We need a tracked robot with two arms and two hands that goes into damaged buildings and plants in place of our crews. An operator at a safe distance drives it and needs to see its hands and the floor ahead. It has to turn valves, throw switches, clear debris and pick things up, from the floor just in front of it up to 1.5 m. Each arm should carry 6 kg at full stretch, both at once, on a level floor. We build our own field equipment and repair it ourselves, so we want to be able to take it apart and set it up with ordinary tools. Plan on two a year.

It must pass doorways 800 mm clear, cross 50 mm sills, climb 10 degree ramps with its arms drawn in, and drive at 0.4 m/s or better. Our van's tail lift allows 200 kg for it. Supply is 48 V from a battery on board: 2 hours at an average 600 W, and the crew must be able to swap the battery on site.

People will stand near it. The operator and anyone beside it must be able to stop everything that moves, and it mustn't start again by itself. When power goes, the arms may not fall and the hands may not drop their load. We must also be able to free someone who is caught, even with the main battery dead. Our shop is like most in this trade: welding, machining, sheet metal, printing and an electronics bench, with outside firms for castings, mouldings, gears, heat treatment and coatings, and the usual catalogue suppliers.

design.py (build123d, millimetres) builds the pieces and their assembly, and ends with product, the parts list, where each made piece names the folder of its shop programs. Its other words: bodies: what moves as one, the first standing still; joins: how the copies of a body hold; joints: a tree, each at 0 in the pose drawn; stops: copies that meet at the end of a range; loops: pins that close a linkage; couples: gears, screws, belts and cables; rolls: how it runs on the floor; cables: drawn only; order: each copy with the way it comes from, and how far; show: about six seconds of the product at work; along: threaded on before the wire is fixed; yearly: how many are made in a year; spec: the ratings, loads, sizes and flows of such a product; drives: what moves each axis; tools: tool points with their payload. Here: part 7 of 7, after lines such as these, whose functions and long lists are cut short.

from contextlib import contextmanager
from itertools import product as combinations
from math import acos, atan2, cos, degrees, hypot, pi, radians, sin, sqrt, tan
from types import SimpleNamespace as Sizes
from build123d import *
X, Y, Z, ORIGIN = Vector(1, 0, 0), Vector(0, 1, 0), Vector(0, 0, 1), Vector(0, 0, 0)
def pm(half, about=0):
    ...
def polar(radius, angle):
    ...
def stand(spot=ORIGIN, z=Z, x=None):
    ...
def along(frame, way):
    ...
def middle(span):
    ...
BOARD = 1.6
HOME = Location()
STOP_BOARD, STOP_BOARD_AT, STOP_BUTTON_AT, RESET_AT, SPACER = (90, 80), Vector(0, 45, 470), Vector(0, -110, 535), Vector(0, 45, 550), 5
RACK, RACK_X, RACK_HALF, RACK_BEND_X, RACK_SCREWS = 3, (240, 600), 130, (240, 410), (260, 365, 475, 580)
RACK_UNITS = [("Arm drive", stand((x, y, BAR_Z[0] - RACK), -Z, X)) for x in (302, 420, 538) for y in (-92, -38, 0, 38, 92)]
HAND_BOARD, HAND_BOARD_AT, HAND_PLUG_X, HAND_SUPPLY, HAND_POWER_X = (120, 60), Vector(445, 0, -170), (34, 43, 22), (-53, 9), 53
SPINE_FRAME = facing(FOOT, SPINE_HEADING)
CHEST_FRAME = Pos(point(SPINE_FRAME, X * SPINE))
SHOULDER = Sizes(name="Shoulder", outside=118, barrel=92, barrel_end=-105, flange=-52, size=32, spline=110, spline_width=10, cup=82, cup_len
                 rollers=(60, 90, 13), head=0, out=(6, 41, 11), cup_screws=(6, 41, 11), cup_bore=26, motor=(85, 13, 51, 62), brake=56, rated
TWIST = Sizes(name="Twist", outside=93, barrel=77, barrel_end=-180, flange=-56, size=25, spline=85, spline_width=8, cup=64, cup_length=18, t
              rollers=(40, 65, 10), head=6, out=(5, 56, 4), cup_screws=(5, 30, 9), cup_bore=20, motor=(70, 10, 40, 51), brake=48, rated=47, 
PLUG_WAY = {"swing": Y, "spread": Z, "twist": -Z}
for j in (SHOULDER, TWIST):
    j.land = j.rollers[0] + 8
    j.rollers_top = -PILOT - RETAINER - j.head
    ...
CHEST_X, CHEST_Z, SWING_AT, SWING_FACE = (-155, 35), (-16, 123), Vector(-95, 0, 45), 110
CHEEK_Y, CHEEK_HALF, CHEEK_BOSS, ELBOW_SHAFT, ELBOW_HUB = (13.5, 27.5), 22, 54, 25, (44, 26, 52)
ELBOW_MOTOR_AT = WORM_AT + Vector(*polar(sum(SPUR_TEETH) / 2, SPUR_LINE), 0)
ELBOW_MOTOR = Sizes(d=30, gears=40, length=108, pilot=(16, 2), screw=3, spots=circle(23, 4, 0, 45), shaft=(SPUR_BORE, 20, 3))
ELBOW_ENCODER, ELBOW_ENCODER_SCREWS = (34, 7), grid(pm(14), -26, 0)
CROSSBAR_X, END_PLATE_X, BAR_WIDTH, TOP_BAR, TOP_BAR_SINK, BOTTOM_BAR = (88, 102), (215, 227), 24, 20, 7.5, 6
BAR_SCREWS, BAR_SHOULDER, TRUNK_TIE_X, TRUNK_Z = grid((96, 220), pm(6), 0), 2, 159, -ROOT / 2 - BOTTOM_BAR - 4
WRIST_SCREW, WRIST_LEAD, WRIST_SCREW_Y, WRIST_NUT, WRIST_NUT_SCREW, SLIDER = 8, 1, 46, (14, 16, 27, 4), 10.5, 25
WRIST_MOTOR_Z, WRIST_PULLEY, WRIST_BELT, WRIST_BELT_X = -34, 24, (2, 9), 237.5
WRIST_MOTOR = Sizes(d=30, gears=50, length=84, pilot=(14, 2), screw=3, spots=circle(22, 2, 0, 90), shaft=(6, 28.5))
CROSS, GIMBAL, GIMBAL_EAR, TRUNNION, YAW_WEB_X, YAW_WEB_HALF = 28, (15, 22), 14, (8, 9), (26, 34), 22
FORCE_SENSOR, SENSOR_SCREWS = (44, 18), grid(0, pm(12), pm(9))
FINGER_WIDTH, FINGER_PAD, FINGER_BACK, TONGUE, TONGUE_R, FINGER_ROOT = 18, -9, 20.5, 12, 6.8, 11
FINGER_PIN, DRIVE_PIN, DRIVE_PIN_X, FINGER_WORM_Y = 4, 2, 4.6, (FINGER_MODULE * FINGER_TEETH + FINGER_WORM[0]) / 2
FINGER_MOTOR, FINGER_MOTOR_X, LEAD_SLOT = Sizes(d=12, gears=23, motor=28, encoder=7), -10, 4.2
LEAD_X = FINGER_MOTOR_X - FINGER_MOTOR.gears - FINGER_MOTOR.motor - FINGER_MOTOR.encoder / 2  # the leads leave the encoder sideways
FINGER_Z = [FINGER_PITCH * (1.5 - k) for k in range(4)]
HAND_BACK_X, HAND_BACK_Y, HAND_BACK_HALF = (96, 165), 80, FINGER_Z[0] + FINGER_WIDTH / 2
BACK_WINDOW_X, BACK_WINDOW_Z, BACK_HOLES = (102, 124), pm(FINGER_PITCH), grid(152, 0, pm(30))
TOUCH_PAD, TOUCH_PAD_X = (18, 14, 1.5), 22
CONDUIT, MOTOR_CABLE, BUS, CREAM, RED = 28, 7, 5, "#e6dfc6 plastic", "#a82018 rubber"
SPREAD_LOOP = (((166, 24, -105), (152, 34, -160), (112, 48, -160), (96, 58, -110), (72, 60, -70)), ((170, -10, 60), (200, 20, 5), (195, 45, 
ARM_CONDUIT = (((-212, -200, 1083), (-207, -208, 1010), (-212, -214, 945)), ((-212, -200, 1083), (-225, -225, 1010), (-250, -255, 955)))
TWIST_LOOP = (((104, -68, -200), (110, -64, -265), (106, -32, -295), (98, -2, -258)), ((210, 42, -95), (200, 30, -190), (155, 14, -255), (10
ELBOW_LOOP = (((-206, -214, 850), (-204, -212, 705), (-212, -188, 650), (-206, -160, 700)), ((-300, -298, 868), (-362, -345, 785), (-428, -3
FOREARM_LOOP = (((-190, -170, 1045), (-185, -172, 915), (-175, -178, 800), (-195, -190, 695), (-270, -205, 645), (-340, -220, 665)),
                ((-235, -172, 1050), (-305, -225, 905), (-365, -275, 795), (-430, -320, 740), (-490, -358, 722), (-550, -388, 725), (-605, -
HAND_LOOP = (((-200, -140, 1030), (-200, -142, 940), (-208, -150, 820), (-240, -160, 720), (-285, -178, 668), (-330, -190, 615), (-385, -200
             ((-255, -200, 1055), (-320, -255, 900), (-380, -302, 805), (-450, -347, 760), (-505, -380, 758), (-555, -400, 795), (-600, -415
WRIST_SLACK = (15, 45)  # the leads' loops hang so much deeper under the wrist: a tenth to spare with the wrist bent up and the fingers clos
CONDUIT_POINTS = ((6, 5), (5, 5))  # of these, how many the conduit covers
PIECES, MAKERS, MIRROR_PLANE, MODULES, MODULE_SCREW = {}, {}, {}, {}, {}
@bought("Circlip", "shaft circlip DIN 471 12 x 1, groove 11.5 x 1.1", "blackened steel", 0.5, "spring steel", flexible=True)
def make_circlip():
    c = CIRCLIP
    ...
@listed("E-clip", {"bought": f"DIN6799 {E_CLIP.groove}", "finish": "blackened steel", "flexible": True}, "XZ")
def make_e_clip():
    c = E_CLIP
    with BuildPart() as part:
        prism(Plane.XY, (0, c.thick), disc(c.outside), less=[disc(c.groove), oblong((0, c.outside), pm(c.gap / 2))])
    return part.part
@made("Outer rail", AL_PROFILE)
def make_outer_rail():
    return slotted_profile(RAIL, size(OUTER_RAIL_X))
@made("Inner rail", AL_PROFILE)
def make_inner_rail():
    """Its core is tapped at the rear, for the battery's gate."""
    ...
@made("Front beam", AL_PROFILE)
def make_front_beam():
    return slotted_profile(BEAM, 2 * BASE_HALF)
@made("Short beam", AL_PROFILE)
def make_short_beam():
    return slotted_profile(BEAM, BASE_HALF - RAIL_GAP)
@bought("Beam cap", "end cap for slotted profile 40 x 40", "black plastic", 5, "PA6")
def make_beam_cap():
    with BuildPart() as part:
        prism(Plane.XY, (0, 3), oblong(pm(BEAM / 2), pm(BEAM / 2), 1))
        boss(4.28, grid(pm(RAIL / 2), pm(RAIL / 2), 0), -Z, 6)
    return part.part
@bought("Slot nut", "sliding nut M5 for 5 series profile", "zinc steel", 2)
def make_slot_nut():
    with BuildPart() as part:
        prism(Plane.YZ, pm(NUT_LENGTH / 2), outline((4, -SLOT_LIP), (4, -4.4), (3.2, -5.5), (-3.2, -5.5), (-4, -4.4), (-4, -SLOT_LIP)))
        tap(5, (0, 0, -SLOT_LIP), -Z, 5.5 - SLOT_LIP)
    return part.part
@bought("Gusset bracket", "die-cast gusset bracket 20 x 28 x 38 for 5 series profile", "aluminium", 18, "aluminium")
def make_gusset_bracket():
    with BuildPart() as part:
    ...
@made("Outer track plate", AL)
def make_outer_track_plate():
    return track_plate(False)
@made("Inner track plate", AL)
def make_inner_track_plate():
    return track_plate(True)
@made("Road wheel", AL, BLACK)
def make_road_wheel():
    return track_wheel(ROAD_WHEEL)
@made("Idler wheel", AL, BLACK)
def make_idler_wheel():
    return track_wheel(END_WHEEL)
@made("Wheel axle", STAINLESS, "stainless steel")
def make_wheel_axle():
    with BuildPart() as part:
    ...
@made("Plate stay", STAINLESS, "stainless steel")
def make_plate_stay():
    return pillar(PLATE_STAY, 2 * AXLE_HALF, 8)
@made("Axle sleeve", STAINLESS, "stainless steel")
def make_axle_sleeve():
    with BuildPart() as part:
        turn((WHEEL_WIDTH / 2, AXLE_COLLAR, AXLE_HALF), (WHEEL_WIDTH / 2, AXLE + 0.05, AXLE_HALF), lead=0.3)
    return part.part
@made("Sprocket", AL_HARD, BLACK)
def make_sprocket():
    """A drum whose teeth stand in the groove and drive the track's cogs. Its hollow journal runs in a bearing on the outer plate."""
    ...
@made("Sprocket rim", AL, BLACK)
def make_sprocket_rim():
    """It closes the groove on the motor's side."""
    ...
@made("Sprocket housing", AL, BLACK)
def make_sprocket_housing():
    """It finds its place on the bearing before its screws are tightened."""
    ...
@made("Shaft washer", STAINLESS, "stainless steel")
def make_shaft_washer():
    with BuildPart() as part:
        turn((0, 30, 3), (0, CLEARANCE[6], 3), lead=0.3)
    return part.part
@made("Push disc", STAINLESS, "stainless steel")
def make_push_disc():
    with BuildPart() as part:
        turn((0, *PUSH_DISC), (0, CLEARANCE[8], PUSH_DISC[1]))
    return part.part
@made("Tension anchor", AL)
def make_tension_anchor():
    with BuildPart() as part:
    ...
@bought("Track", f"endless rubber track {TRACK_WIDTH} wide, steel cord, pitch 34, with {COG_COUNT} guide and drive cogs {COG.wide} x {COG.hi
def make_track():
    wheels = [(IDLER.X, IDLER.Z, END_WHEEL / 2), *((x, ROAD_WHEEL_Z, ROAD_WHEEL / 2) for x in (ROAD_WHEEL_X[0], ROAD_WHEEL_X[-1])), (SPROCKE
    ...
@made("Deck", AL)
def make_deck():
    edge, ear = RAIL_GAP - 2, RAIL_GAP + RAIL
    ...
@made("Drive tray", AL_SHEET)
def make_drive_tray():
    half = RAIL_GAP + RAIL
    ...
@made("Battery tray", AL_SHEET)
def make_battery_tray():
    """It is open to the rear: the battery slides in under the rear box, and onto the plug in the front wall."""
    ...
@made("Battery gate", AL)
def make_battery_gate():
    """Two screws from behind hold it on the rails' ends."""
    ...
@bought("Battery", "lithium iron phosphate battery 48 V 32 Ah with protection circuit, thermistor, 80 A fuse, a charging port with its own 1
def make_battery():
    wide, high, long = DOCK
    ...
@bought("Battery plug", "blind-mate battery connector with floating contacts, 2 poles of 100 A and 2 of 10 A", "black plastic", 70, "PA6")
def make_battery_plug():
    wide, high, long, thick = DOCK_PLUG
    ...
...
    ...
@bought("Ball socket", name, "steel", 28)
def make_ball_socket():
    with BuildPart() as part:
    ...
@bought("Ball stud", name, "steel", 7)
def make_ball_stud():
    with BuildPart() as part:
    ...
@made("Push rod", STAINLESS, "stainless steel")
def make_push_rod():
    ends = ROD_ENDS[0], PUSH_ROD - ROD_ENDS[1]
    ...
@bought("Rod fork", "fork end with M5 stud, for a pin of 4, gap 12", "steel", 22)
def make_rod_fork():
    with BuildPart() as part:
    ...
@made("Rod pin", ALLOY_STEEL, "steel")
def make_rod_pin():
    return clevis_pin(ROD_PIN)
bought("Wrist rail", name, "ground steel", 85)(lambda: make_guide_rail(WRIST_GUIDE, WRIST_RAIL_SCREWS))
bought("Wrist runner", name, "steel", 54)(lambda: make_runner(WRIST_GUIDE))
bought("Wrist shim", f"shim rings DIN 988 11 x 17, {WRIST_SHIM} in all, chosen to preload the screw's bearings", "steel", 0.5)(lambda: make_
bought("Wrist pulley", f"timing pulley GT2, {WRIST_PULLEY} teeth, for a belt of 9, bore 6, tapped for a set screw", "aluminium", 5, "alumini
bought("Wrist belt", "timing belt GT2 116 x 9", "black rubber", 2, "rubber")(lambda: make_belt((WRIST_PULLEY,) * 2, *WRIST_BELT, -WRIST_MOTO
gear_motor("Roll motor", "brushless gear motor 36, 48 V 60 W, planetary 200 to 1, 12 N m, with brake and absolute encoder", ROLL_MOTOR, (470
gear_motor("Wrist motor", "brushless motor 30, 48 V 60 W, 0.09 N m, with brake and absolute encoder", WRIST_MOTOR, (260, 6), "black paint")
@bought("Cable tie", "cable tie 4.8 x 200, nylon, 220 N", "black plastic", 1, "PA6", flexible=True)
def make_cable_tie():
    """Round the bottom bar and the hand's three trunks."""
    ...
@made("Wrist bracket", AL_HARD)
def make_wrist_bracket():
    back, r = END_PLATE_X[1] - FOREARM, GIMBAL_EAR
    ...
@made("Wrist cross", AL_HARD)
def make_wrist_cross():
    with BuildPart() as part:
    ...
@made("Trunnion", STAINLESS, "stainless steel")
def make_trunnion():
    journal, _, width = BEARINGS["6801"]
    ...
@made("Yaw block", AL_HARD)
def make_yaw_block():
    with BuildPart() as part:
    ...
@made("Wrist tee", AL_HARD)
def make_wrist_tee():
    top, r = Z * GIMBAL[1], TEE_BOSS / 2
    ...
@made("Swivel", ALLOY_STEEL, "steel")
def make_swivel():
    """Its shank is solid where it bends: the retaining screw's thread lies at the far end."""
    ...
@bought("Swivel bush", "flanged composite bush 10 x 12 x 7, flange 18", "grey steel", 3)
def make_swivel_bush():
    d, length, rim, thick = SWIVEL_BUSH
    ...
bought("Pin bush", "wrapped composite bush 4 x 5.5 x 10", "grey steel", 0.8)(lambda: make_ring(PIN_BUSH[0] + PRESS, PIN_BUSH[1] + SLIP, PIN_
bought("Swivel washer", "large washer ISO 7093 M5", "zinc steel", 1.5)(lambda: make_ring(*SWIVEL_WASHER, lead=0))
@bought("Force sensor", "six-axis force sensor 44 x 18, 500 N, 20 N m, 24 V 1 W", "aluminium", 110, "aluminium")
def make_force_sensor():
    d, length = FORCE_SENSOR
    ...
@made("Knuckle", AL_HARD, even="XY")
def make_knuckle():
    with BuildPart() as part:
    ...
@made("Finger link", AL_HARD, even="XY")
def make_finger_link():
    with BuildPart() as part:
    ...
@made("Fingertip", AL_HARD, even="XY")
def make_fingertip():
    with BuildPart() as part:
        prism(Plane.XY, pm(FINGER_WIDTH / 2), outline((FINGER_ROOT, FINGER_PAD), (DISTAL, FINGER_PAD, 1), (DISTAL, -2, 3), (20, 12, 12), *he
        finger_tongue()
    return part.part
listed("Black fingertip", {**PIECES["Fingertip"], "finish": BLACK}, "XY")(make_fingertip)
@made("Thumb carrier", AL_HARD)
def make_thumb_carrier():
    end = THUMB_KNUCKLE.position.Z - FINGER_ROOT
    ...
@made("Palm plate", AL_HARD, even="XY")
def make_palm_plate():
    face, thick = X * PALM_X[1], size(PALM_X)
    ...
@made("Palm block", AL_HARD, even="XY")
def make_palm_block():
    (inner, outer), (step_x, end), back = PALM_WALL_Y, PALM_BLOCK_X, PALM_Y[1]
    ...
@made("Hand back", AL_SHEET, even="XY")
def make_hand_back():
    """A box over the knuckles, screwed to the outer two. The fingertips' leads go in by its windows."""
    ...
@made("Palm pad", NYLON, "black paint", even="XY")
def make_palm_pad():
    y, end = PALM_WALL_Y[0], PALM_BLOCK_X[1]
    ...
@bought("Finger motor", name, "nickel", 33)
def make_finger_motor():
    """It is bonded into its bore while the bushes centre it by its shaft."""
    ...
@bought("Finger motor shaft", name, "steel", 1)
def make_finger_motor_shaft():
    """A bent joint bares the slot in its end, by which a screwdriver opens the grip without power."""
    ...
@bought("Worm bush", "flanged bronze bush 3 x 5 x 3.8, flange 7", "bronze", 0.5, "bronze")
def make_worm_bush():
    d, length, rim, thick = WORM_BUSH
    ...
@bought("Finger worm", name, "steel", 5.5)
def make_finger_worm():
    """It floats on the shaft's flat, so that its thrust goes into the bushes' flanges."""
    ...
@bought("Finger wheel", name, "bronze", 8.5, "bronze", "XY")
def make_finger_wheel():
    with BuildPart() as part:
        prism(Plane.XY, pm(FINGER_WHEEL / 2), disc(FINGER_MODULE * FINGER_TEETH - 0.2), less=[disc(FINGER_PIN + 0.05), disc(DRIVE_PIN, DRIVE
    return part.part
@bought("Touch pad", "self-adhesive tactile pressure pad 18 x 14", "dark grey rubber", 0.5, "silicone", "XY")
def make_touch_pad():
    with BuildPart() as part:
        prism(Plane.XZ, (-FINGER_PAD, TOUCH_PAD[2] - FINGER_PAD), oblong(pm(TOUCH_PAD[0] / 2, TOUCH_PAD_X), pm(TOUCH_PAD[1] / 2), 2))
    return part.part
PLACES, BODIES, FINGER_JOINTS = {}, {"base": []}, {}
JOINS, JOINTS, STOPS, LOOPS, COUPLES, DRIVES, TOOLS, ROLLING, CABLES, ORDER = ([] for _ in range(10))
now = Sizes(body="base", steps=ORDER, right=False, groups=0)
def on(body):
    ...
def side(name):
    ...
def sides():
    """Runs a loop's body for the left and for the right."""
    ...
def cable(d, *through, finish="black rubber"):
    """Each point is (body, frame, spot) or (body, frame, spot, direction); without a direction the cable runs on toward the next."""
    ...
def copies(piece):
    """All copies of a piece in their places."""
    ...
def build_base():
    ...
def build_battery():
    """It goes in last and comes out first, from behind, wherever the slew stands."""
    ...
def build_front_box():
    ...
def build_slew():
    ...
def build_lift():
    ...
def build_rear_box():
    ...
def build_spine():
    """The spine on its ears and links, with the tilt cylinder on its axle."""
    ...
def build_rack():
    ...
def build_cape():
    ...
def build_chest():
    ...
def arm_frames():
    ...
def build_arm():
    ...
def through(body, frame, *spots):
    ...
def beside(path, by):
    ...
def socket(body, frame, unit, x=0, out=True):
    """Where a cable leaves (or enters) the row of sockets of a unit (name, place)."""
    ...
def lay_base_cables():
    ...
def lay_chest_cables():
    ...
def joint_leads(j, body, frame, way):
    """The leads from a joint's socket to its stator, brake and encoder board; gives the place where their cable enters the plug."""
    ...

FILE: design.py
def lay_arm_cables():
    f, right, upper, forearm, palm = arm_frames(), now.right, side("upper arm"), side("forearm"), side("palm")
    spine, arm, hand = (lambda *spots: through("spine", SPINE_FRAME, *spots)), (lambda *spots: through(forearm, f.forearm, *spots)), (lambda *spots: through(palm, f.hand, *spots))
    hanging = lambda spots: through("spine", HOME, *spots[:2]) + through(upper, HOME, *spots[2:])
    strand = lambda path, k: beside(path, Vector(*polar(5, 120 * k), 3 * k - 3))

    def leave(k, lane):
        """From a drive, along the rack and out past its side."""
        start, at = socket("spine", SPINE_FRAME, RACK_UNITS[k], 25), RACK_UNITS[k][1].position
        return [start, *spine(*[(at.X + 60, at.Y, -160 - 3 * lane)] * (at.X < 500), (592 + 3 * lane, -98 + 2 * lane, -152), (606 + 4 * lane, -138, -122 + 2 * lane))]

    swing = CHEST_FRAME * stand(SWING_AT - Y * SWING_FACE, -Y, X)
    shoulder_conduit = spine((606, -160, -116)) + through("chest", CHEST_FRAME, (73, -166, 80), (34, -154, 126))
    cable(CONDUIT, *shoulder_conduit)
    cable(MOTOR_CABLE, *leave(10, 0)[:-1], *spine((590, -135, -140)), *shoulder_conduit, *through("chest", CHEST_FRAME, (-8, -128, 144), (-42, -85, 148), (-36, -42, 156), (-13, -21, 132)), joint_leads(SHOULDER, "chest", swing, PLUG_WAY["swing"]))
    cable(MOTOR_CABLE, *leave(11, 1), *spine((630, -165, -70)), *through("chest", f.shoulder, *SPREAD_LOOP[right][:2]), *through(side("yoke"), f.shoulder, *SPREAD_LOOP[right][2:4]),
          *through(side("shoulder"), f.shoulder, SPREAD_LOOP[right][4]), joint_leads(SHOULDER, side("shoulder"), f.spread, PLUG_WAY["spread"]))

    arm_conduit = through("chest", HOME, *ARM_CONDUIT[right])
    cable(CONDUIT, *arm_conduit)
    behind, to_elbow = spine((635, -178, -72)) + arm_conduit, through(upper, HOME, *ELBOW_LOOP[right])
    cable(MOTOR_CABLE, *leave(5, 2), *strand(behind, 0), *through(upper, f.twist, *TWIST_LOOP[right], (92, 0, -190)), joint_leads(TWIST, upper, f.twist, PLUG_WAY["twist"]))
    cable(MOTOR_CABLE, *leave(2 + 5 * right, 3), *strand(behind + to_elbow, 1), *through(upper, f.elbow, (112, -8, -45)), (upper, f.elbow, ELBOW_MOTOR_AT + (ELBOW_MOTOR.d / 2 - 0.5, 0, -28), -X))
    cable(3, *leave(2 + 5 * right, 4), *strand(behind + to_elbow, 2), *through(upper, f.elbow, (95, 22, -45), (50, 33, -6)), (upper, f.elbow, Vector(ELBOW_ENCODER[0] / 2 - 2, CHEEK_Y[1] + 4, 0), -X))

    loops = [hanging(FOREARM_LOOP[right]), hanging(HAND_LOOP[right])]
    for path, count in zip(loops, CONDUIT_POINTS[right]):
        cable(CONDUIT, *path[:count])
    fall = spine((612, -162, -70))
    ends = [arm((70, 55, -75), (102, WRIST_SCREW_Y, -40)), arm((70, 25, -80), (98, -30, -48)), arm((80, 40, -70), (130, 20, -48), (178, 21, -36))]
    plugs = [(forearm, f.forearm, Vector(END_PLATE_X[0] - WRIST_MOTOR.length, y, WRIST_MOTOR_Z), X) for y in pm(-WRIST_SCREW_Y)] + [(forearm, f.forearm, Vector(190, 12.5, -12.5), Z - Y)]
    for k, drive_no in enumerate((0, 1, 6)):
        cable(MOTOR_CABLE, *leave(drive_no, 5 + k), *strand(fall + loops[0], k), *ends[k], plugs[k])
    branch = (forearm, f.forearm, Vector(222, 0, -48), X - Z / 3)
    for k in range(3):  # finger motors, their encoders, and the touch and force sensors
        start = ("spine", SPINE_FRAME, HAND_BOARD_AT + (HAND_PLUG_X[k], RACK + SPACER + BOARD + 8 - RACK_HALF, 0), Y)
        cable(8, start, *spine((500 + 12 * k, -92, -178), (575, -108, -160 - 9 * k), (592, -134, -118 - 9 * k), (596, -142, -55)), *strand(loops[1], k), *arm((75, 30 - 9 * k, -88)),
              (forearm, f.forearm, Vector(TRUNK_TIE_X, 8 - 8 * k, TRUNK_Z), X), branch)
    slack = lambda *spots: beside(hand(*spots), along(f.forearm, -Z * WRIST_SLACK[right]))
    cable(4, branch, *slack((-8, 0, -62), (30, 0, -50)), (palm, f.hand, Vector(YAW_WEB_X[1] + 4, 0, -FORCE_SENSOR[0] / 2), Z))
    hole = lambda joint: (*FINGER_JOINTS[joint], Vector(LEAD_X, FINGER_WORM_Y + FINGER_MOTOR.d / 2 - 0.5, 0), -Y)
    above = lambda joint, x, y: (*FINGER_JOINTS[joint], Vector(x, FINGER_BACK + y, 0))
    for k, name in enumerate([side(f"finger {n}") for n in (1, 2, 3, 4)] + [side("thumb")]):
        base, tip = name + " base", name + " tip"
        for n, joint in enumerate((base, tip)):
            sag = slack((-12, 14, -72 - 3 * k), (22 + 5 * n, 56 + 5 * k, -112 + 6 * k + 8 * n), (62 + 8 * n, 88 + 3 * k, -85 + 4 * k)) if k < 4 else hand((-8, -20, -70), (40, -85 - 5 * n, -55))
            if n and k < 4:
                x, z = middle(BACK_WINDOW_X), middle((FINGER_Z[k], 3 * BACK_WINDOW_Z[k < 2])) / 2
                near = [*hand((x - 18, HAND_BACK_Y + 20, z - 8)), (palm, f.hand, Vector(x, HAND_BACK_Y + 1, z), X - Y), above(base, -10, 6), above(base, 6, 9)]
            else:
                near = [above(base, LEAD_X + 8, 22), above(base, 0, 16)] if n else [above(base, LEAD_X - 3, 18)]
            cable(2.5, branch, *sag, *near, hole(joint))
        tip_place = FINGER_JOINTS[tip][1]
        cable(1.2, (*hole(tip)[:3], Y), above(tip, LEAD_X + 8, 4), above(tip, 0, 4), *through(tip, tip_place, (12, 16, 10.5), (15, 0, 10.8), (15.5, -8.5, 10.6)), (tip, tip_place, Vector(TOUCH_PAD_X - 6, FINGER_PAD - 1, TOUCH_PAD[1] / 2), Y / 3 - Z))
    cable(2.5, branch, *slack((10, 4, -72), (62, 2, -60)), hole(side("thumb swing")))


build_base()
build_slew()
with on("turntable"):
    build_lift()
    build_rear_box()
build_front_box()
build_spine()
build_rack()
build_chest()
for _ in sides():
    build_arm()
build_cape()
build_battery()
lay_base_cables()
lay_chest_cables()
for _ in sides():
    lay_arm_cables()


if __name__ == "__main__":
    assembly = Compound(children=[
        *copies("Deck"),  # Deck
        *copies("Pedestal"),  # Pedestal
        *copies("Cap screw M6x25"),  # Cap screw M6x25
        *copies("Inner rail"),  # Inner rail
        *copies("Slot nut"),  # Slot nut
        *copies("Inner track plate"),  # Inner track plate
        *copies("Button screw M5x10"),  # Button screw M5x10
        *copies("Track motor"),  # Track motor
        *copies("Track motor shaft"),  # Track motor shaft
        *copies("Button screw M6x12"),  # Button screw M6x12
        *copies("Sprocket"),  # Sprocket
        *copies("Sprocket rim"),  # Sprocket rim
        *copies("Cap screw M5x25"),  # Cap screw M5x25
        *copies("Shaft washer"),  # Shaft washer
        *copies("Cap screw M6x16"),  # Cap screw M6x16
        *copies("Sprocket housing"),  # Sprocket housing
        *copies("Bearing 6808 outer"),  # Bearing 6808 outer
        *copies("Bearing 6808 inner"),  # Bearing 6808 inner
        *copies("Idler wheel"),  # Idler wheel
        *copies("Bearing 6002 outer"),  # Bearing 6002 outer
        *copies("Bearing 6002 inner"),  # Bearing 6002 inner
        *copies("Wheel axle"),  # Wheel axle
        *copies("Axle sleeve"),  # Axle sleeve
        *copies("Road wheel"),  # Road wheel
        *copies("Plate stay"),  # Plate stay
        *copies("Button screw M8x16"),  # Button screw M8x16
        *copies("Cap screw M8x20"),  # Cap screw M8x20
        *copies("Push disc"),  # Push disc
        *copies("Button screw M8x30"),  # Button screw M8x30
        *copies("Tension anchor"),  # Tension anchor
        *copies("Cap screw M4x20"),  # Cap screw M4x20
        *copies("Hexagon screw M6x50"),  # Hexagon screw M6x50
        *copies("Nut M6"),  # Nut M6
        *copies("Track"),  # Track
        *copies("Outer rail"),  # Outer rail
        *copies("Outer track plate"),  # Outer track plate
        *copies("Button screw M5x12"),  # Button screw M5x12
        *copies("Cap screw M5x16"),  # Cap screw M5x16
        *copies("Drive tray"),  # Drive tray
        *copies("Track drive"),  # Track drive
        *copies("Cap screw M3x6"),  # Cap screw M3x6
        *copies("Charge guard"),  # Charge guard
        *copies("Short beam"),  # Short beam
        *copies("Gusset bracket"),  # Gusset bracket
        *copies("Cap screw M5x10"),  # Cap screw M5x10
        *copies("Beam cap"),  # Beam cap
        *copies("Box bar"),  # Box bar
        *copies("Cap screw M5x12"),  # Cap screw M5x12
        *copies("Front beam"),  # Front beam
        *copies("Battery tray"),  # Battery tray
        *copies("Battery plug"),  # Battery plug
        *copies("Button screw M4x8"),  # Button screw M4x8
        *copies("Button screw M5x8"),  # Button screw M5x8
        *copies("Ring gear"),  # Ring gear
        *copies("Slew rollers outer"),  # Slew rollers outer
        *copies("Slew rollers inner"),  # Slew rollers inner
        *copies("Cap screw M5x50"),  # Cap screw M5x50
        *copies("Slew stop"),  # Slew stop
        *copies("Cap screw M8x25"),  # Cap screw M8x25
        *copies("Slew hub"),  # Slew hub
        *copies("Turntable"),  # Turntable
        *copies("Bearing cap"),  # Bearing cap
        *copies("Countershaft shim"),  # Countershaft shim
        *copies("Bearing 6902 outer"),  # Bearing 6902 outer
        *copies("Bearing 6902 inner"),  # Bearing 6902 inner
        *copies("Cap screw M4x12"),  # Cap screw M4x12
        *copies("Slew motor plate"),  # Slew motor plate
        *copies("Slew motor"),  # Slew motor
        *copies("Slew motor shaft"),  # Slew motor shaft
        *copies("Countersunk screw M5x18"),  # Countersunk screw M5x18
        *copies("Washer M5"),  # Washer M5
        *copies("Cap screw M5x22"),  # Cap screw M5x22
        *copies("Slew motor pulley"),  # Slew motor pulley
        *copies("Set screw M6x10"),  # Set screw M6x10
        *copies("Countershaft"),  # Countershaft
        *copies("Key 6x40"),  # Key 6x40
        *copies("Slew pinion"),  # Slew pinion
        *copies("Slew pulley"),  # Slew pulley
        *copies("Slew belt"),  # Slew belt
        *copies("Pillar"),  # Pillar
        *copies("Countersunk screw M6x25"),  # Countersunk screw M6x25
        *copies("Lower plate"),  # Lower plate
        *copies("Button screw M6x16"),  # Button screw M6x16
        *copies("Feeder clamp"),  # Feeder clamp
        *copies("Cap screw M4x18"),  # Cap screw M4x18
        *copies("Gear case cover"),  # Gear case cover
        *copies("Button screw M3x8"),  # Button screw M3x8
        *copies("Slide beam"),  # Slide beam
        *copies("Cap screw M6x30"),  # Cap screw M6x30
        *copies("Lift runner"),  # Lift runner
        *copies("Lift rail"),  # Lift rail
        *copies("Cap screw M5x20"),  # Cap screw M5x20
        *copies("Nut bracket"),  # Nut bracket
        *copies("Lift nut"),  # Lift nut
        *copies("Lift screw"),  # Lift screw
        *copies("Cap screw M6x20"),  # Cap screw M6x20
        *copies("Saddle"),  # Saddle
        *copies("Front block"),  # Front block
        *copies("Ball camera"),  # Ball camera
        *copies("Cap screw M8x30"),  # Cap screw M8x30
        *copies("Rear block"),  # Rear block
        *copies("Bearing 7002 outer"),  # Bearing 7002 outer
        *copies("Bearing 7002 inner"),  # Bearing 7002 inner
        *copies("Bearing nut"),  # Bearing nut
        *copies("Lift motor mount"),  # Lift motor mount
        *copies("Lift motor"),  # Lift motor
        *copies("Lift motor shaft"),  # Lift motor shaft
        *copies("Lift coupling"),  # Lift coupling
        *copies("Cap screw M5x80"),  # Cap screw M5x80
        *copies("Slide cover"),  # Slide cover
        *copies("Slide skirt"),  # Slide skirt
        *copies("Button screw M3x6"),  # Button screw M3x6
        *copies("Box floor"),  # Box floor
        *copies("Computer"),  # Computer
        *copies("Cap screw M4x10"),  # Cap screw M4x10
        *copies("Converter 12 V"),  # Converter 12 V
        *copies("Converter 24 V"),  # Converter 24 V
        *copies("Box hanger"),  # Box hanger
        *copies("Cap screw M6x40"),  # Cap screw M6x40
        *copies("Contactor"),  # Contactor
        *copies("Left box side"),  # Left box side
        *copies("Fan"),  # Fan
        *copies("Button screw M3x10"),  # Button screw M3x10
        *copies("Button screw M3x4"),  # Button screw M3x4
        *copies("Waist drive"),  # Waist drive
        *copies("Cap screw M5x14"),  # Cap screw M5x14
        *copies("Right box side"),  # Right box side
        *copies("Box front wall"),  # Box front wall
        *copies("Box rear wall"),  # Box rear wall
        *copies("Board spacer"),  # Board spacer
        *copies("Stop board"),  # Stop board
        *copies("Washer M3"),  # Washer M3
        *copies("Cap screw M3x10"),  # Cap screw M3x10
        *copies("Stop button"),  # Stop button
        *copies("Panel nut"),  # Panel nut
        *copies("Reset button"),  # Reset button
        *copies("Isolator"),  # Isolator
        *copies("Release selector"),  # Release selector
        *copies("Release button"),  # Release button
        *copies("Precharge unit"),  # Precharge unit
        *copies("Fuse block"),  # Fuse block
        *copies("Release battery"),  # Release battery
        *copies("Box hinge"),  # Box hinge
        *copies("Box lid"),  # Box lid
        *copies("Router"),  # Router
        *copies("Grommet"),  # Grommet
        *copies("Button screw M3x5"),  # Button screw M3x5
        *copies("Front box"),  # Front box
        *copies("Side grille"),  # Side grille
        *copies("Middle grille"),  # Middle grille
        *copies("Floor camera"),  # Floor camera
        *copies("Charging socket"),  # Charging socket
        *copies("Charging socket nut"),  # Charging socket nut
        *copies("Button screw M4x10"),  # Button screw M4x10
        *copies("Drone pad"),  # Drone pad
        *copies("Drone"),  # Drone
        *copies("Spine bar"),  # Spine bar
        *copies("Spine tie"),  # Spine tie
        *copies("Spine shoe"),  # Spine shoe
        *copies("Button screw M8x40"),  # Button screw M8x40
        *copies("Button screw M8x25"),  # Button screw M8x25
        *copies("Link axle"),  # Link axle
        *copies("Tilt cylinder"),  # Tilt cylinder
        *copies("Tilt cylinder rod"),  # Tilt cylinder rod
        *copies("Cylinder sleeve"),  # Cylinder sleeve
        *copies("Cylinder axle"),  # Cylinder axle
        *copies("Cap screw M6x12"),  # Cap screw M6x12
        *copies("Left ear"),  # Left ear
        *copies("Bearing 6904 outer"),  # Bearing 6904 outer
        *copies("Bearing 6904 inner"),  # Bearing 6904 inner
        *copies("Pivot ring"),  # Pivot ring
        *copies("Pivot spacer"),  # Pivot spacer
        *copies("Pivot pin"),  # Pivot pin
        *copies("Cap screw M8x40"),  # Cap screw M8x40
        *copies("Heavy washer"),  # Heavy washer
        *copies("Nut M8"),  # Nut M8
        *copies("Lift link"),  # Lift link
        *copies("Cap screw M8x45"),  # Cap screw M8x45
        *copies("Right ear"),  # Right ear
        *copies("Drive rack"),  # Drive rack
        *copies("Hand board"),  # Hand board
        *copies("Sensor hub"),  # Sensor hub
        *copies("Motor converter"),  # Motor converter
        *copies("Arm drive"),  # Arm drive
        *copies("Safety receiver"),  # Safety receiver
        *copies("Left chest side"),  # Left chest side
        *copies("Shoulder rollers outer"),  # Shoulder rollers outer
        *copies("Shoulder rollers inner"),  # Shoulder rollers inner
        *copies("Shoulder bearing retainer"),  # Shoulder bearing retainer
        *copies("Shoulder seal"),  # Shoulder seal
        *copies("Shoulder output flange"),  # Shoulder output flange
        *copies("Shoulder clamp disc"),  # Shoulder clamp disc
        *copies("Shoulder flexspline"),  # Shoulder flexspline
        *copies("Encoder rod"),  # Encoder rod

        *copies("Encoder magnet"),  # Encoder magnet
        *copies("Shoulder circular spline"),  # Shoulder circular spline
        *copies("Swing motor housing"),  # Swing motor housing
        *copies("Bearing 6803 outer"),  # Bearing 6803 outer
        *copies("Bearing 6803 inner"),  # Bearing 6803 inner
        *copies("Shoulder stator"),  # Shoulder stator
        *copies("Shoulder rotor shaft"),  # Shoulder rotor shaft
        *copies("Rod seal"),  # Rod seal
        *copies("Shoulder rotor"),  # Shoulder rotor
        *copies("Shaft seal"),  # Shaft seal
        *copies("Shoulder wave generator"),  # Shoulder wave generator
        *copies("Shoulder brake carrier"),  # Shoulder brake carrier
        *copies("Rotor shim"),  # Rotor shim
        *copies("Countersunk screw M3x8"),  # Countersunk screw M3x8
        *copies("Shoulder brake magnet"),  # Shoulder brake magnet
        *copies("Shoulder brake disc"),  # Shoulder brake disc
        *copies("Cap screw M2.5x14"),  # Cap screw M2.5x14
        *copies("Encoder ring"),  # Encoder ring
        *copies("Swing end cap"),  # Swing end cap
        *copies("Encoder board"),  # Encoder board
        *copies("Cap screw M2.5x6"),  # Cap screw M2.5x6
        *copies("Countersunk screw M3x10"),  # Countersunk screw M3x10
        *copies("Cap screw M4x45"),  # Cap screw M4x45
        *copies("Shoulder socket pod"),  # Shoulder socket pod
        *copies("Joint socket"),  # Joint socket
        *copies("Joint socket nut"),  # Joint socket nut
        *copies("Cap screw M3x20"),  # Cap screw M3x20
        *copies("Joint plug"),  # Joint plug
        *copies("Chest tie"),  # Chest tie
        *copies("Cap screw M6x35"),  # Cap screw M6x35
        *copies("Right chest side"),  # Right chest side
        *copies("Chest floor"),  # Chest floor
        *copies("Cylinder fork"),  # Cylinder fork
        *copies("Range sensor"),  # Range sensor
        *copies("Countersunk screw M3x12"),  # Countersunk screw M3x12
        *copies("Tilt pin"),  # Tilt pin
        *copies("Circlip"),  # Circlip
        *copies("Chest top"),  # Chest top
        *copies("Head servo"),  # Head servo
        *copies("Head servo horn"),  # Head servo horn
        *copies("Countersunk screw M2.5x10"),  # Countersunk screw M2.5x10
        *copies("Neck housing"),  # Neck housing
        *copies("Cap screw M3x25"),  # Cap screw M3x25
        *copies("Bearing 6805 outer"),  # Bearing 6805 outer
        *copies("Bearing 6805 inner"),  # Bearing 6805 inner
        *copies("Neck shaft"),  # Neck shaft
        *copies("Head post"),  # Head post
        *copies("Cap screw M2.5x35"),  # Cap screw M2.5x35
        *copies("Button screw M2.5x8"),  # Button screw M2.5x8
        *copies("Shell plate"),  # Shell plate
        *copies("Button screw M3x12"),  # Button screw M3x12
        *copies("Camera cradle"),  # Camera cradle
        *copies("Face"),  # Face
        *copies("Button screw M3x20"),  # Button screw M3x20
        *copies("Nut M3"),  # Nut M3
        *copies("Stereo camera"),  # Stereo camera
        *copies("Hood"),  # Hood
        *copies("Button screw M2.5x6"),  # Button screw M2.5x6
        *copies("Left head shell"),  # Left head shell
        *copies("Right head shell"),  # Right head shell
        *copies("Button screw M5x14"),  # Button screw M5x14
        *copies("Chest front"),  # Chest front
        *copies("Speaker"),  # Speaker
        *copies("Lamp"),  # Lamp
        *copies("Chest camera"),  # Chest camera
        *copies("Yoke base"),  # Yoke base
        *copies("Twist gear housing"),  # Twist gear housing
        *copies("Twist rollers outer"),  # Twist rollers outer
        *copies("Twist rollers inner"),  # Twist rollers inner
        *copies("Twist bearing retainer"),  # Twist bearing retainer
        *copies("Twist seal"),  # Twist seal
        *copies("Twist output flange"),  # Twist output flange
        *copies("Twist clamp disc"),  # Twist clamp disc
        *copies("Twist flexspline"),  # Twist flexspline
        *copies("Twist circular spline"),  # Twist circular spline
        *copies("Upper arm tube"),  # Upper arm tube
        *copies("Twist stator"),  # Twist stator
        *copies("Twist rotor shaft"),  # Twist rotor shaft
        *copies("Twist rotor"),  # Twist rotor
        *copies("Twist wave generator"),  # Twist wave generator
        *copies("Twist brake carrier"),  # Twist brake carrier
        *copies("Twist brake magnet"),  # Twist brake magnet
        *copies("Twist brake disc"),  # Twist brake disc
        *copies("Twist end cap"),  # Twist end cap
        *copies("Cap screw M3x40"),  # Cap screw M3x40
        *copies("Twist socket pod"),  # Twist socket pod
        *copies("Arm neck"),  # Arm neck
        *copies("Button screw M5x16"),  # Button screw M5x16
        *copies("Spread gear housing"),  # Spread gear housing
        *copies("Shoulder drum"),  # Shoulder drum
        *copies("Spread end cap"),  # Spread end cap
        *copies("Cap screw M4x55"),  # Cap screw M4x55
        *copies("Rear lug"),  # Rear lug
        *copies("Left gear case"),  # Left gear case
        *copies("Bearing 7000 outer"),  # Bearing 7000 outer
        *copies("Bearing 7000 inner"),  # Bearing 7000 inner
        *copies("Worm foot"),  # Worm foot
        *copies("Worm shim"),  # Worm shim
        *copies("Worm housing"),  # Worm housing
        *copies("Worm"),  # Worm
        *copies("Cap screw M4x14"),  # Cap screw M4x14
        *copies("Elbow motor"),  # Elbow motor
        *copies("Elbow motor shaft"),  # Elbow motor shaft
        *copies("Countersunk screw M3x14"),  # Countersunk screw M3x14
        *copies("Key 2x6"),  # Key 2x6
        *copies("Worm spur gear"),  # Worm spur gear
        *copies("Motor spur gear"),  # Motor spur gear
        *copies("Dowel 4x16"),  # Dowel 4x16
        *copies("Left elbow plate"),  # Left elbow plate
        *copies("Button screw M5x20"),  # Button screw M5x20
        *copies("Elbow shaft"),  # Elbow shaft
        *copies("Magnet holder"),  # Magnet holder
        *copies("Elbow cheek"),  # Elbow cheek
        *copies("Bearing 6005 outer"),  # Bearing 6005 outer
        *copies("Bearing 6005 inner"),  # Bearing 6005 inner
        *copies("Key 8x22"),  # Key 8x22
        *copies("Elbow hub"),  # Elbow hub
        *copies("Elbow encoder"),  # Elbow encoder
        *copies("Wheel spacer"),  # Wheel spacer
        *copies("Worm wheel"),  # Worm wheel
        *copies("Roll spindle"),  # Roll spindle
        *copies("Forearm root"),  # Forearm root
        *copies("Bearing 7905 outer"),  # Bearing 7905 outer
        *copies("Bearing 7905 inner"),  # Bearing 7905 inner
        *copies("Roll spacer"),  # Roll spacer
        *copies("Roll disc"),  # Roll disc
        *copies("Crossbar"),  # Crossbar
        *copies("Roll motor"),  # Roll motor
        *copies("Roll motor shaft"),  # Roll motor shaft
        *copies("Wrist shim"),  # Wrist shim
        *copies("Bearing 706 outer"),  # Bearing 706 outer
        *copies("Bearing 706 inner"),  # Bearing 706 inner
        *copies("Cap screw M4x22"),  # Cap screw M4x22
        *copies("Top bar"),  # Top bar
        *copies("Wrist rail"),  # Wrist rail
        *copies("Wrist runner"),  # Wrist runner
        *copies("Cap screw M3x8"),  # Cap screw M3x8
        *copies("Slider"),  # Slider
        *copies("Button screw M4x6"),  # Button screw M4x6
        *copies("Wrist nut"),  # Wrist nut
        *copies("Wrist screw"),  # Wrist screw
        *copies("Ball socket"),  # Ball socket
        *copies("Ball stud"),  # Ball stud
        *copies("Bottom bar"),  # Bottom bar
        *copies("End plate"),  # End plate
        *copies("Wrist bracket"),  # Wrist bracket
        *copies("Wrist motor"),  # Wrist motor
        *copies("Wrist motor shaft"),  # Wrist motor shaft
        *copies("Cap screw M3x18"),  # Cap screw M3x18
        *copies("Wrist pulley"),  # Wrist pulley
        *copies("Set screw M3x4"),  # Set screw M3x4
        *copies("Wrist belt"),  # Wrist belt
        *copies("Wrist cross"),  # Wrist cross
        *copies("Bearing 6801 outer"),  # Bearing 6801 outer
        *copies("Bearing 6801 inner"),  # Bearing 6801 inner
        *copies("Trunnion"),  # Trunnion
        *copies("Yaw block"),  # Yaw block
        *copies("Force sensor"),  # Force sensor
        *copies("Countersunk screw M4x14"),  # Countersunk screw M4x14
        *copies("Palm plate"),  # Palm plate
        *copies("Countersunk screw M4x12"),  # Countersunk screw M4x12
        *copies("Palm block"),  # Palm block
        *copies("Knuckle"),  # Knuckle
        *copies("Worm bush"),  # Worm bush
        *copies("Finger worm"),  # Finger worm
        *copies("Finger motor"),  # Finger motor
        *copies("Finger motor shaft"),  # Finger motor shaft
        *copies("Finger link"),  # Finger link
        *copies("Fingertip"),  # Fingertip
        *copies("Touch pad"),  # Touch pad
        *copies("Finger wheel"),  # Finger wheel
        *copies("Dowel 2x12"),  # Dowel 2x12
        *copies("Dowel 4x18"),  # Dowel 4x18
        *copies("Black fingertip"),  # Black fingertip
        *copies("Hand back"),  # Hand back
        *copies("Cap screw M3x12"),  # Cap screw M3x12
        *copies("Palm pad"),  # Palm pad
        *copies("Thumb carrier"),  # Thumb carrier
        *copies("Cap screw M3x14"),  # Cap screw M3x14
        *copies("Wrist tee"),  # Wrist tee
        *copies("Swivel bush"),  # Swivel bush
        *copies("Swivel"),  # Swivel
        *copies("Pin bush"),  # Pin bush
        *copies("Swivel washer"),  # Swivel washer
        *copies("Push rod"),  # Push rod
        *copies("Rod fork"),  # Rod fork
        *copies("Rod pin"),  # Rod pin
        *copies("E-clip"),  # E-clip
        *copies("Cable tie"),  # Cable tie
        *copies("Dowel 5x30"),  # Dowel 5x30
        *copies("Countersunk screw M4x10"),  # Countersunk screw M4x10
        *copies("Left elbow cover"),  # Left elbow cover
        *copies("Dowel 6x24"),  # Dowel 6x24
        *copies("Front lug"),  # Front lug
        *copies("Lug cover"),  # Lug cover
        *copies("Right gear case"),  # Right gear case
        *copies("Right elbow plate"),  # Right elbow plate
        *copies("Right elbow cover"),  # Right elbow cover
        *copies("Cape"),  # Cape
        *copies("Battery"),  # Battery
        *copies("Battery strap"),  # Battery strap
        *copies("Battery gate"),  # Battery gate
    ])


def both(moves):
    return {f"{hand} {joint}": value for hand in ("left", "right") for joint, value in moves.items()}


def grip(base, tip):
    return both({**{f"finger {k} {joint}": value for k in (1, 2, 3, 4) for joint, value in (("base", base), ("tip", tip))}, "thumb base": base / 5, "thumb tip": tip / 2})


def program(*steps):
    pose = {d["joint"]: 0 for d in DRIVES if "sprocket" not in d["joint"]}
    return [{"move": (pose := {**pose, **move}), "seconds": seconds} for seconds, move in steps]


product = {
    "name": "Dual-arm tracked disaster response robot",
    "yearly": 2,

    "pieces": {name: PIECES[name] for name in PLACES},
    "bodies": BODIES,
    "joins": JOINS,
    "joints": JOINTS,
    "stops": STOPS,
    "loops": LOOPS,
    "couples": COUPLES,
    "drives": DRIVES,
    "tools": TOOLS,
    "rolls": {"along": [-1, 0, 0], "wheels": ROLLING},
    # Rails
    #   48 V, 60 A: battery (80 A fuse), by its docking plug and two cores of 16 mm2 through the slew bore, the plus by way of the isolator, to the contactor, which has a fuse for each output
    #   54.6 V, 5 A: from a charger beside the robot, through the charging socket and the charge guard to the battery's fused charging port, 1.5 mm2; no mains on board
    #   48 V, switched: two track drives and two waist drives (45 A peak; 2.5 mm2 and a slow 20 A fuse each), three feeders (6 mm2, 30 A fuse) to the
    #     15 arm drives (24 A peak), looped on in 4 mm2; each drive feeds its brake. The precharge unit fills their 10 mF through 2.2 ohm (25 A at most, 0.1 s),
    #     and only then closes the contactor
    #   24 V 12 A and 12 V 5 A, switched: motor converter, on the third feeder; the bridges of both hand boards (5.9 A at most, 1.5 mm2), and the head servos (0.75 mm2).
    #     These cores bear all that the converter can give
    #   24 V, 20 A: converter ahead of the contactor's contacts (15 A fuse), 2.5 mm2 to the fuse block; no motor that moves the robot. Branches: computer (7.5 A, 0.75 mm2),
    #     stop board (3 A, 0.5 mm2), the logic of the hand boards with force sensors and safety receiver (3 A, 0.5 mm2), the release battery's charger (2 A, 0.25 mm2)
    #   12 V, 10 A: converter likewise (5 A fuse), 1.5 mm2 to the fuse block. Branches: fan (1 A, 0.25 mm2), router (3 A, 0.5 mm2), sensor hub (5 A, 1 mm2)
    #   24 V, 3 A: release battery, by way of the release button and the selector to the drives' brake release inputs; it feeds nothing but brakes
    # Loads
    #   track motors with brake and encoder: track drives, under the deck
    #   slew and lift motors with brake and encoder: waist drives, in the rear box
    #   tilt cylinder, swing, spread, twist, elbow, roll and wrist motors, their brakes, encoder boards and the elbow encoder:
    #     one arm drive each, by one hybrid cable each, through the conduits; at a strain wave joint it ends in a plug, whose collet takes its pull
    #   11 finger motors, 5 touch pads and the force sensor of each hand: its hand board, by three trunks that branch under the wrist. A finger joint is homed
    #     by opening it gently until its heel stops the count; its worm locks, so the count that the board stores at power-down stays true
    #   head servos, stereo camera, chest camera, range sensors, lamp and speakers: sensor hub, by USB to the computer
    #   floor camera, ball camera, router: computer
    # Commands, all from the computer
    #   fieldbus 1: lift drive, slew drive, through the slew bore to the left and the right track drive
    #   fieldbus 2: up the spine and through all 15 arm drives
    #   CAN: left hand board, right hand board, which ends the line
    # Stop
    #   two channels run from the stop board through the button on the rear box, the safety receiver and the button on the chest, in series; the receiver opens them on a stop by
    #   radio, and when the link is lost. That drops the stop board's two relays. These open the precharge relay and the contactor, which takes the supply from every motor, fingers
    #   and head too, and the torque enable, which goes to the first drive of each fieldbus and on in the bus cables; the brakes close. The relays stay off until the reset button
    #   is pressed and let go, and then start only if both have dropped and the mirror contacts of contactor and precharge relay are closed
    # Release, after a stop or with the main battery dead or out
    #   the selector picks both tracks, slew, lift, chest tilt, or of either arm the swing, the spread, the twist or elbow and forearm; its cores go to the first drive of each fieldbus
    #   and on in the bus cables. Those brakes are open while the release button is held. A drive without supply shorts its motor, so that a freed axis sinks slowly.
    #   An elbow is then wound by a 5 mm hexagon key in its worm's foot, and a finger joint by a screwdriver in the slot of its shaft.
    #   The chest is raised by a bar in the lift screw's bearing nut, stroke by stroke, with the lift's brake open only during a stroke
    "cables": CABLES,
    "order": ORDER,
    "show": program(
        (1.4, {"roll": 400, "lift": -40, "head pan": 40, "head tilt": -10, "left shoulder spread": 20, "left shoulder swing": 20, **both({"thumb swing": 25})}),
        (1.6, {"lift": 50, "chest tilt": 12, "head pan": 0, "head tilt": 25, "left shoulder swing": 45, "left arm twist": -12, "left elbow": -30, "left forearm roll": 25, "left wrist pitch": 20,
               "left wrist yaw": 20, "right shoulder swing": -6, "right shoulder spread": -14, "right arm twist": 30, "right elbow": -26, "right forearm roll": 37, "right wrist pitch": 43,
               "right wrist yaw": -10, **both({"thumb swing": 0})}),
        (1.4, grip(40, 42)),
        (1.1, {"lift": -30, "chest tilt": 0, "head tilt": 0, "left elbow": 5, "right elbow": 9, "left wrist pitch": -5, "right wrist pitch": 18}),
        (1.2, {"slew": 50, "head pan": 20}),
        (1.4, grip(0, 0))),
    "spec": {"grams": 180000, "volts": 48, "watts": 600, "run_hours": 2},
}
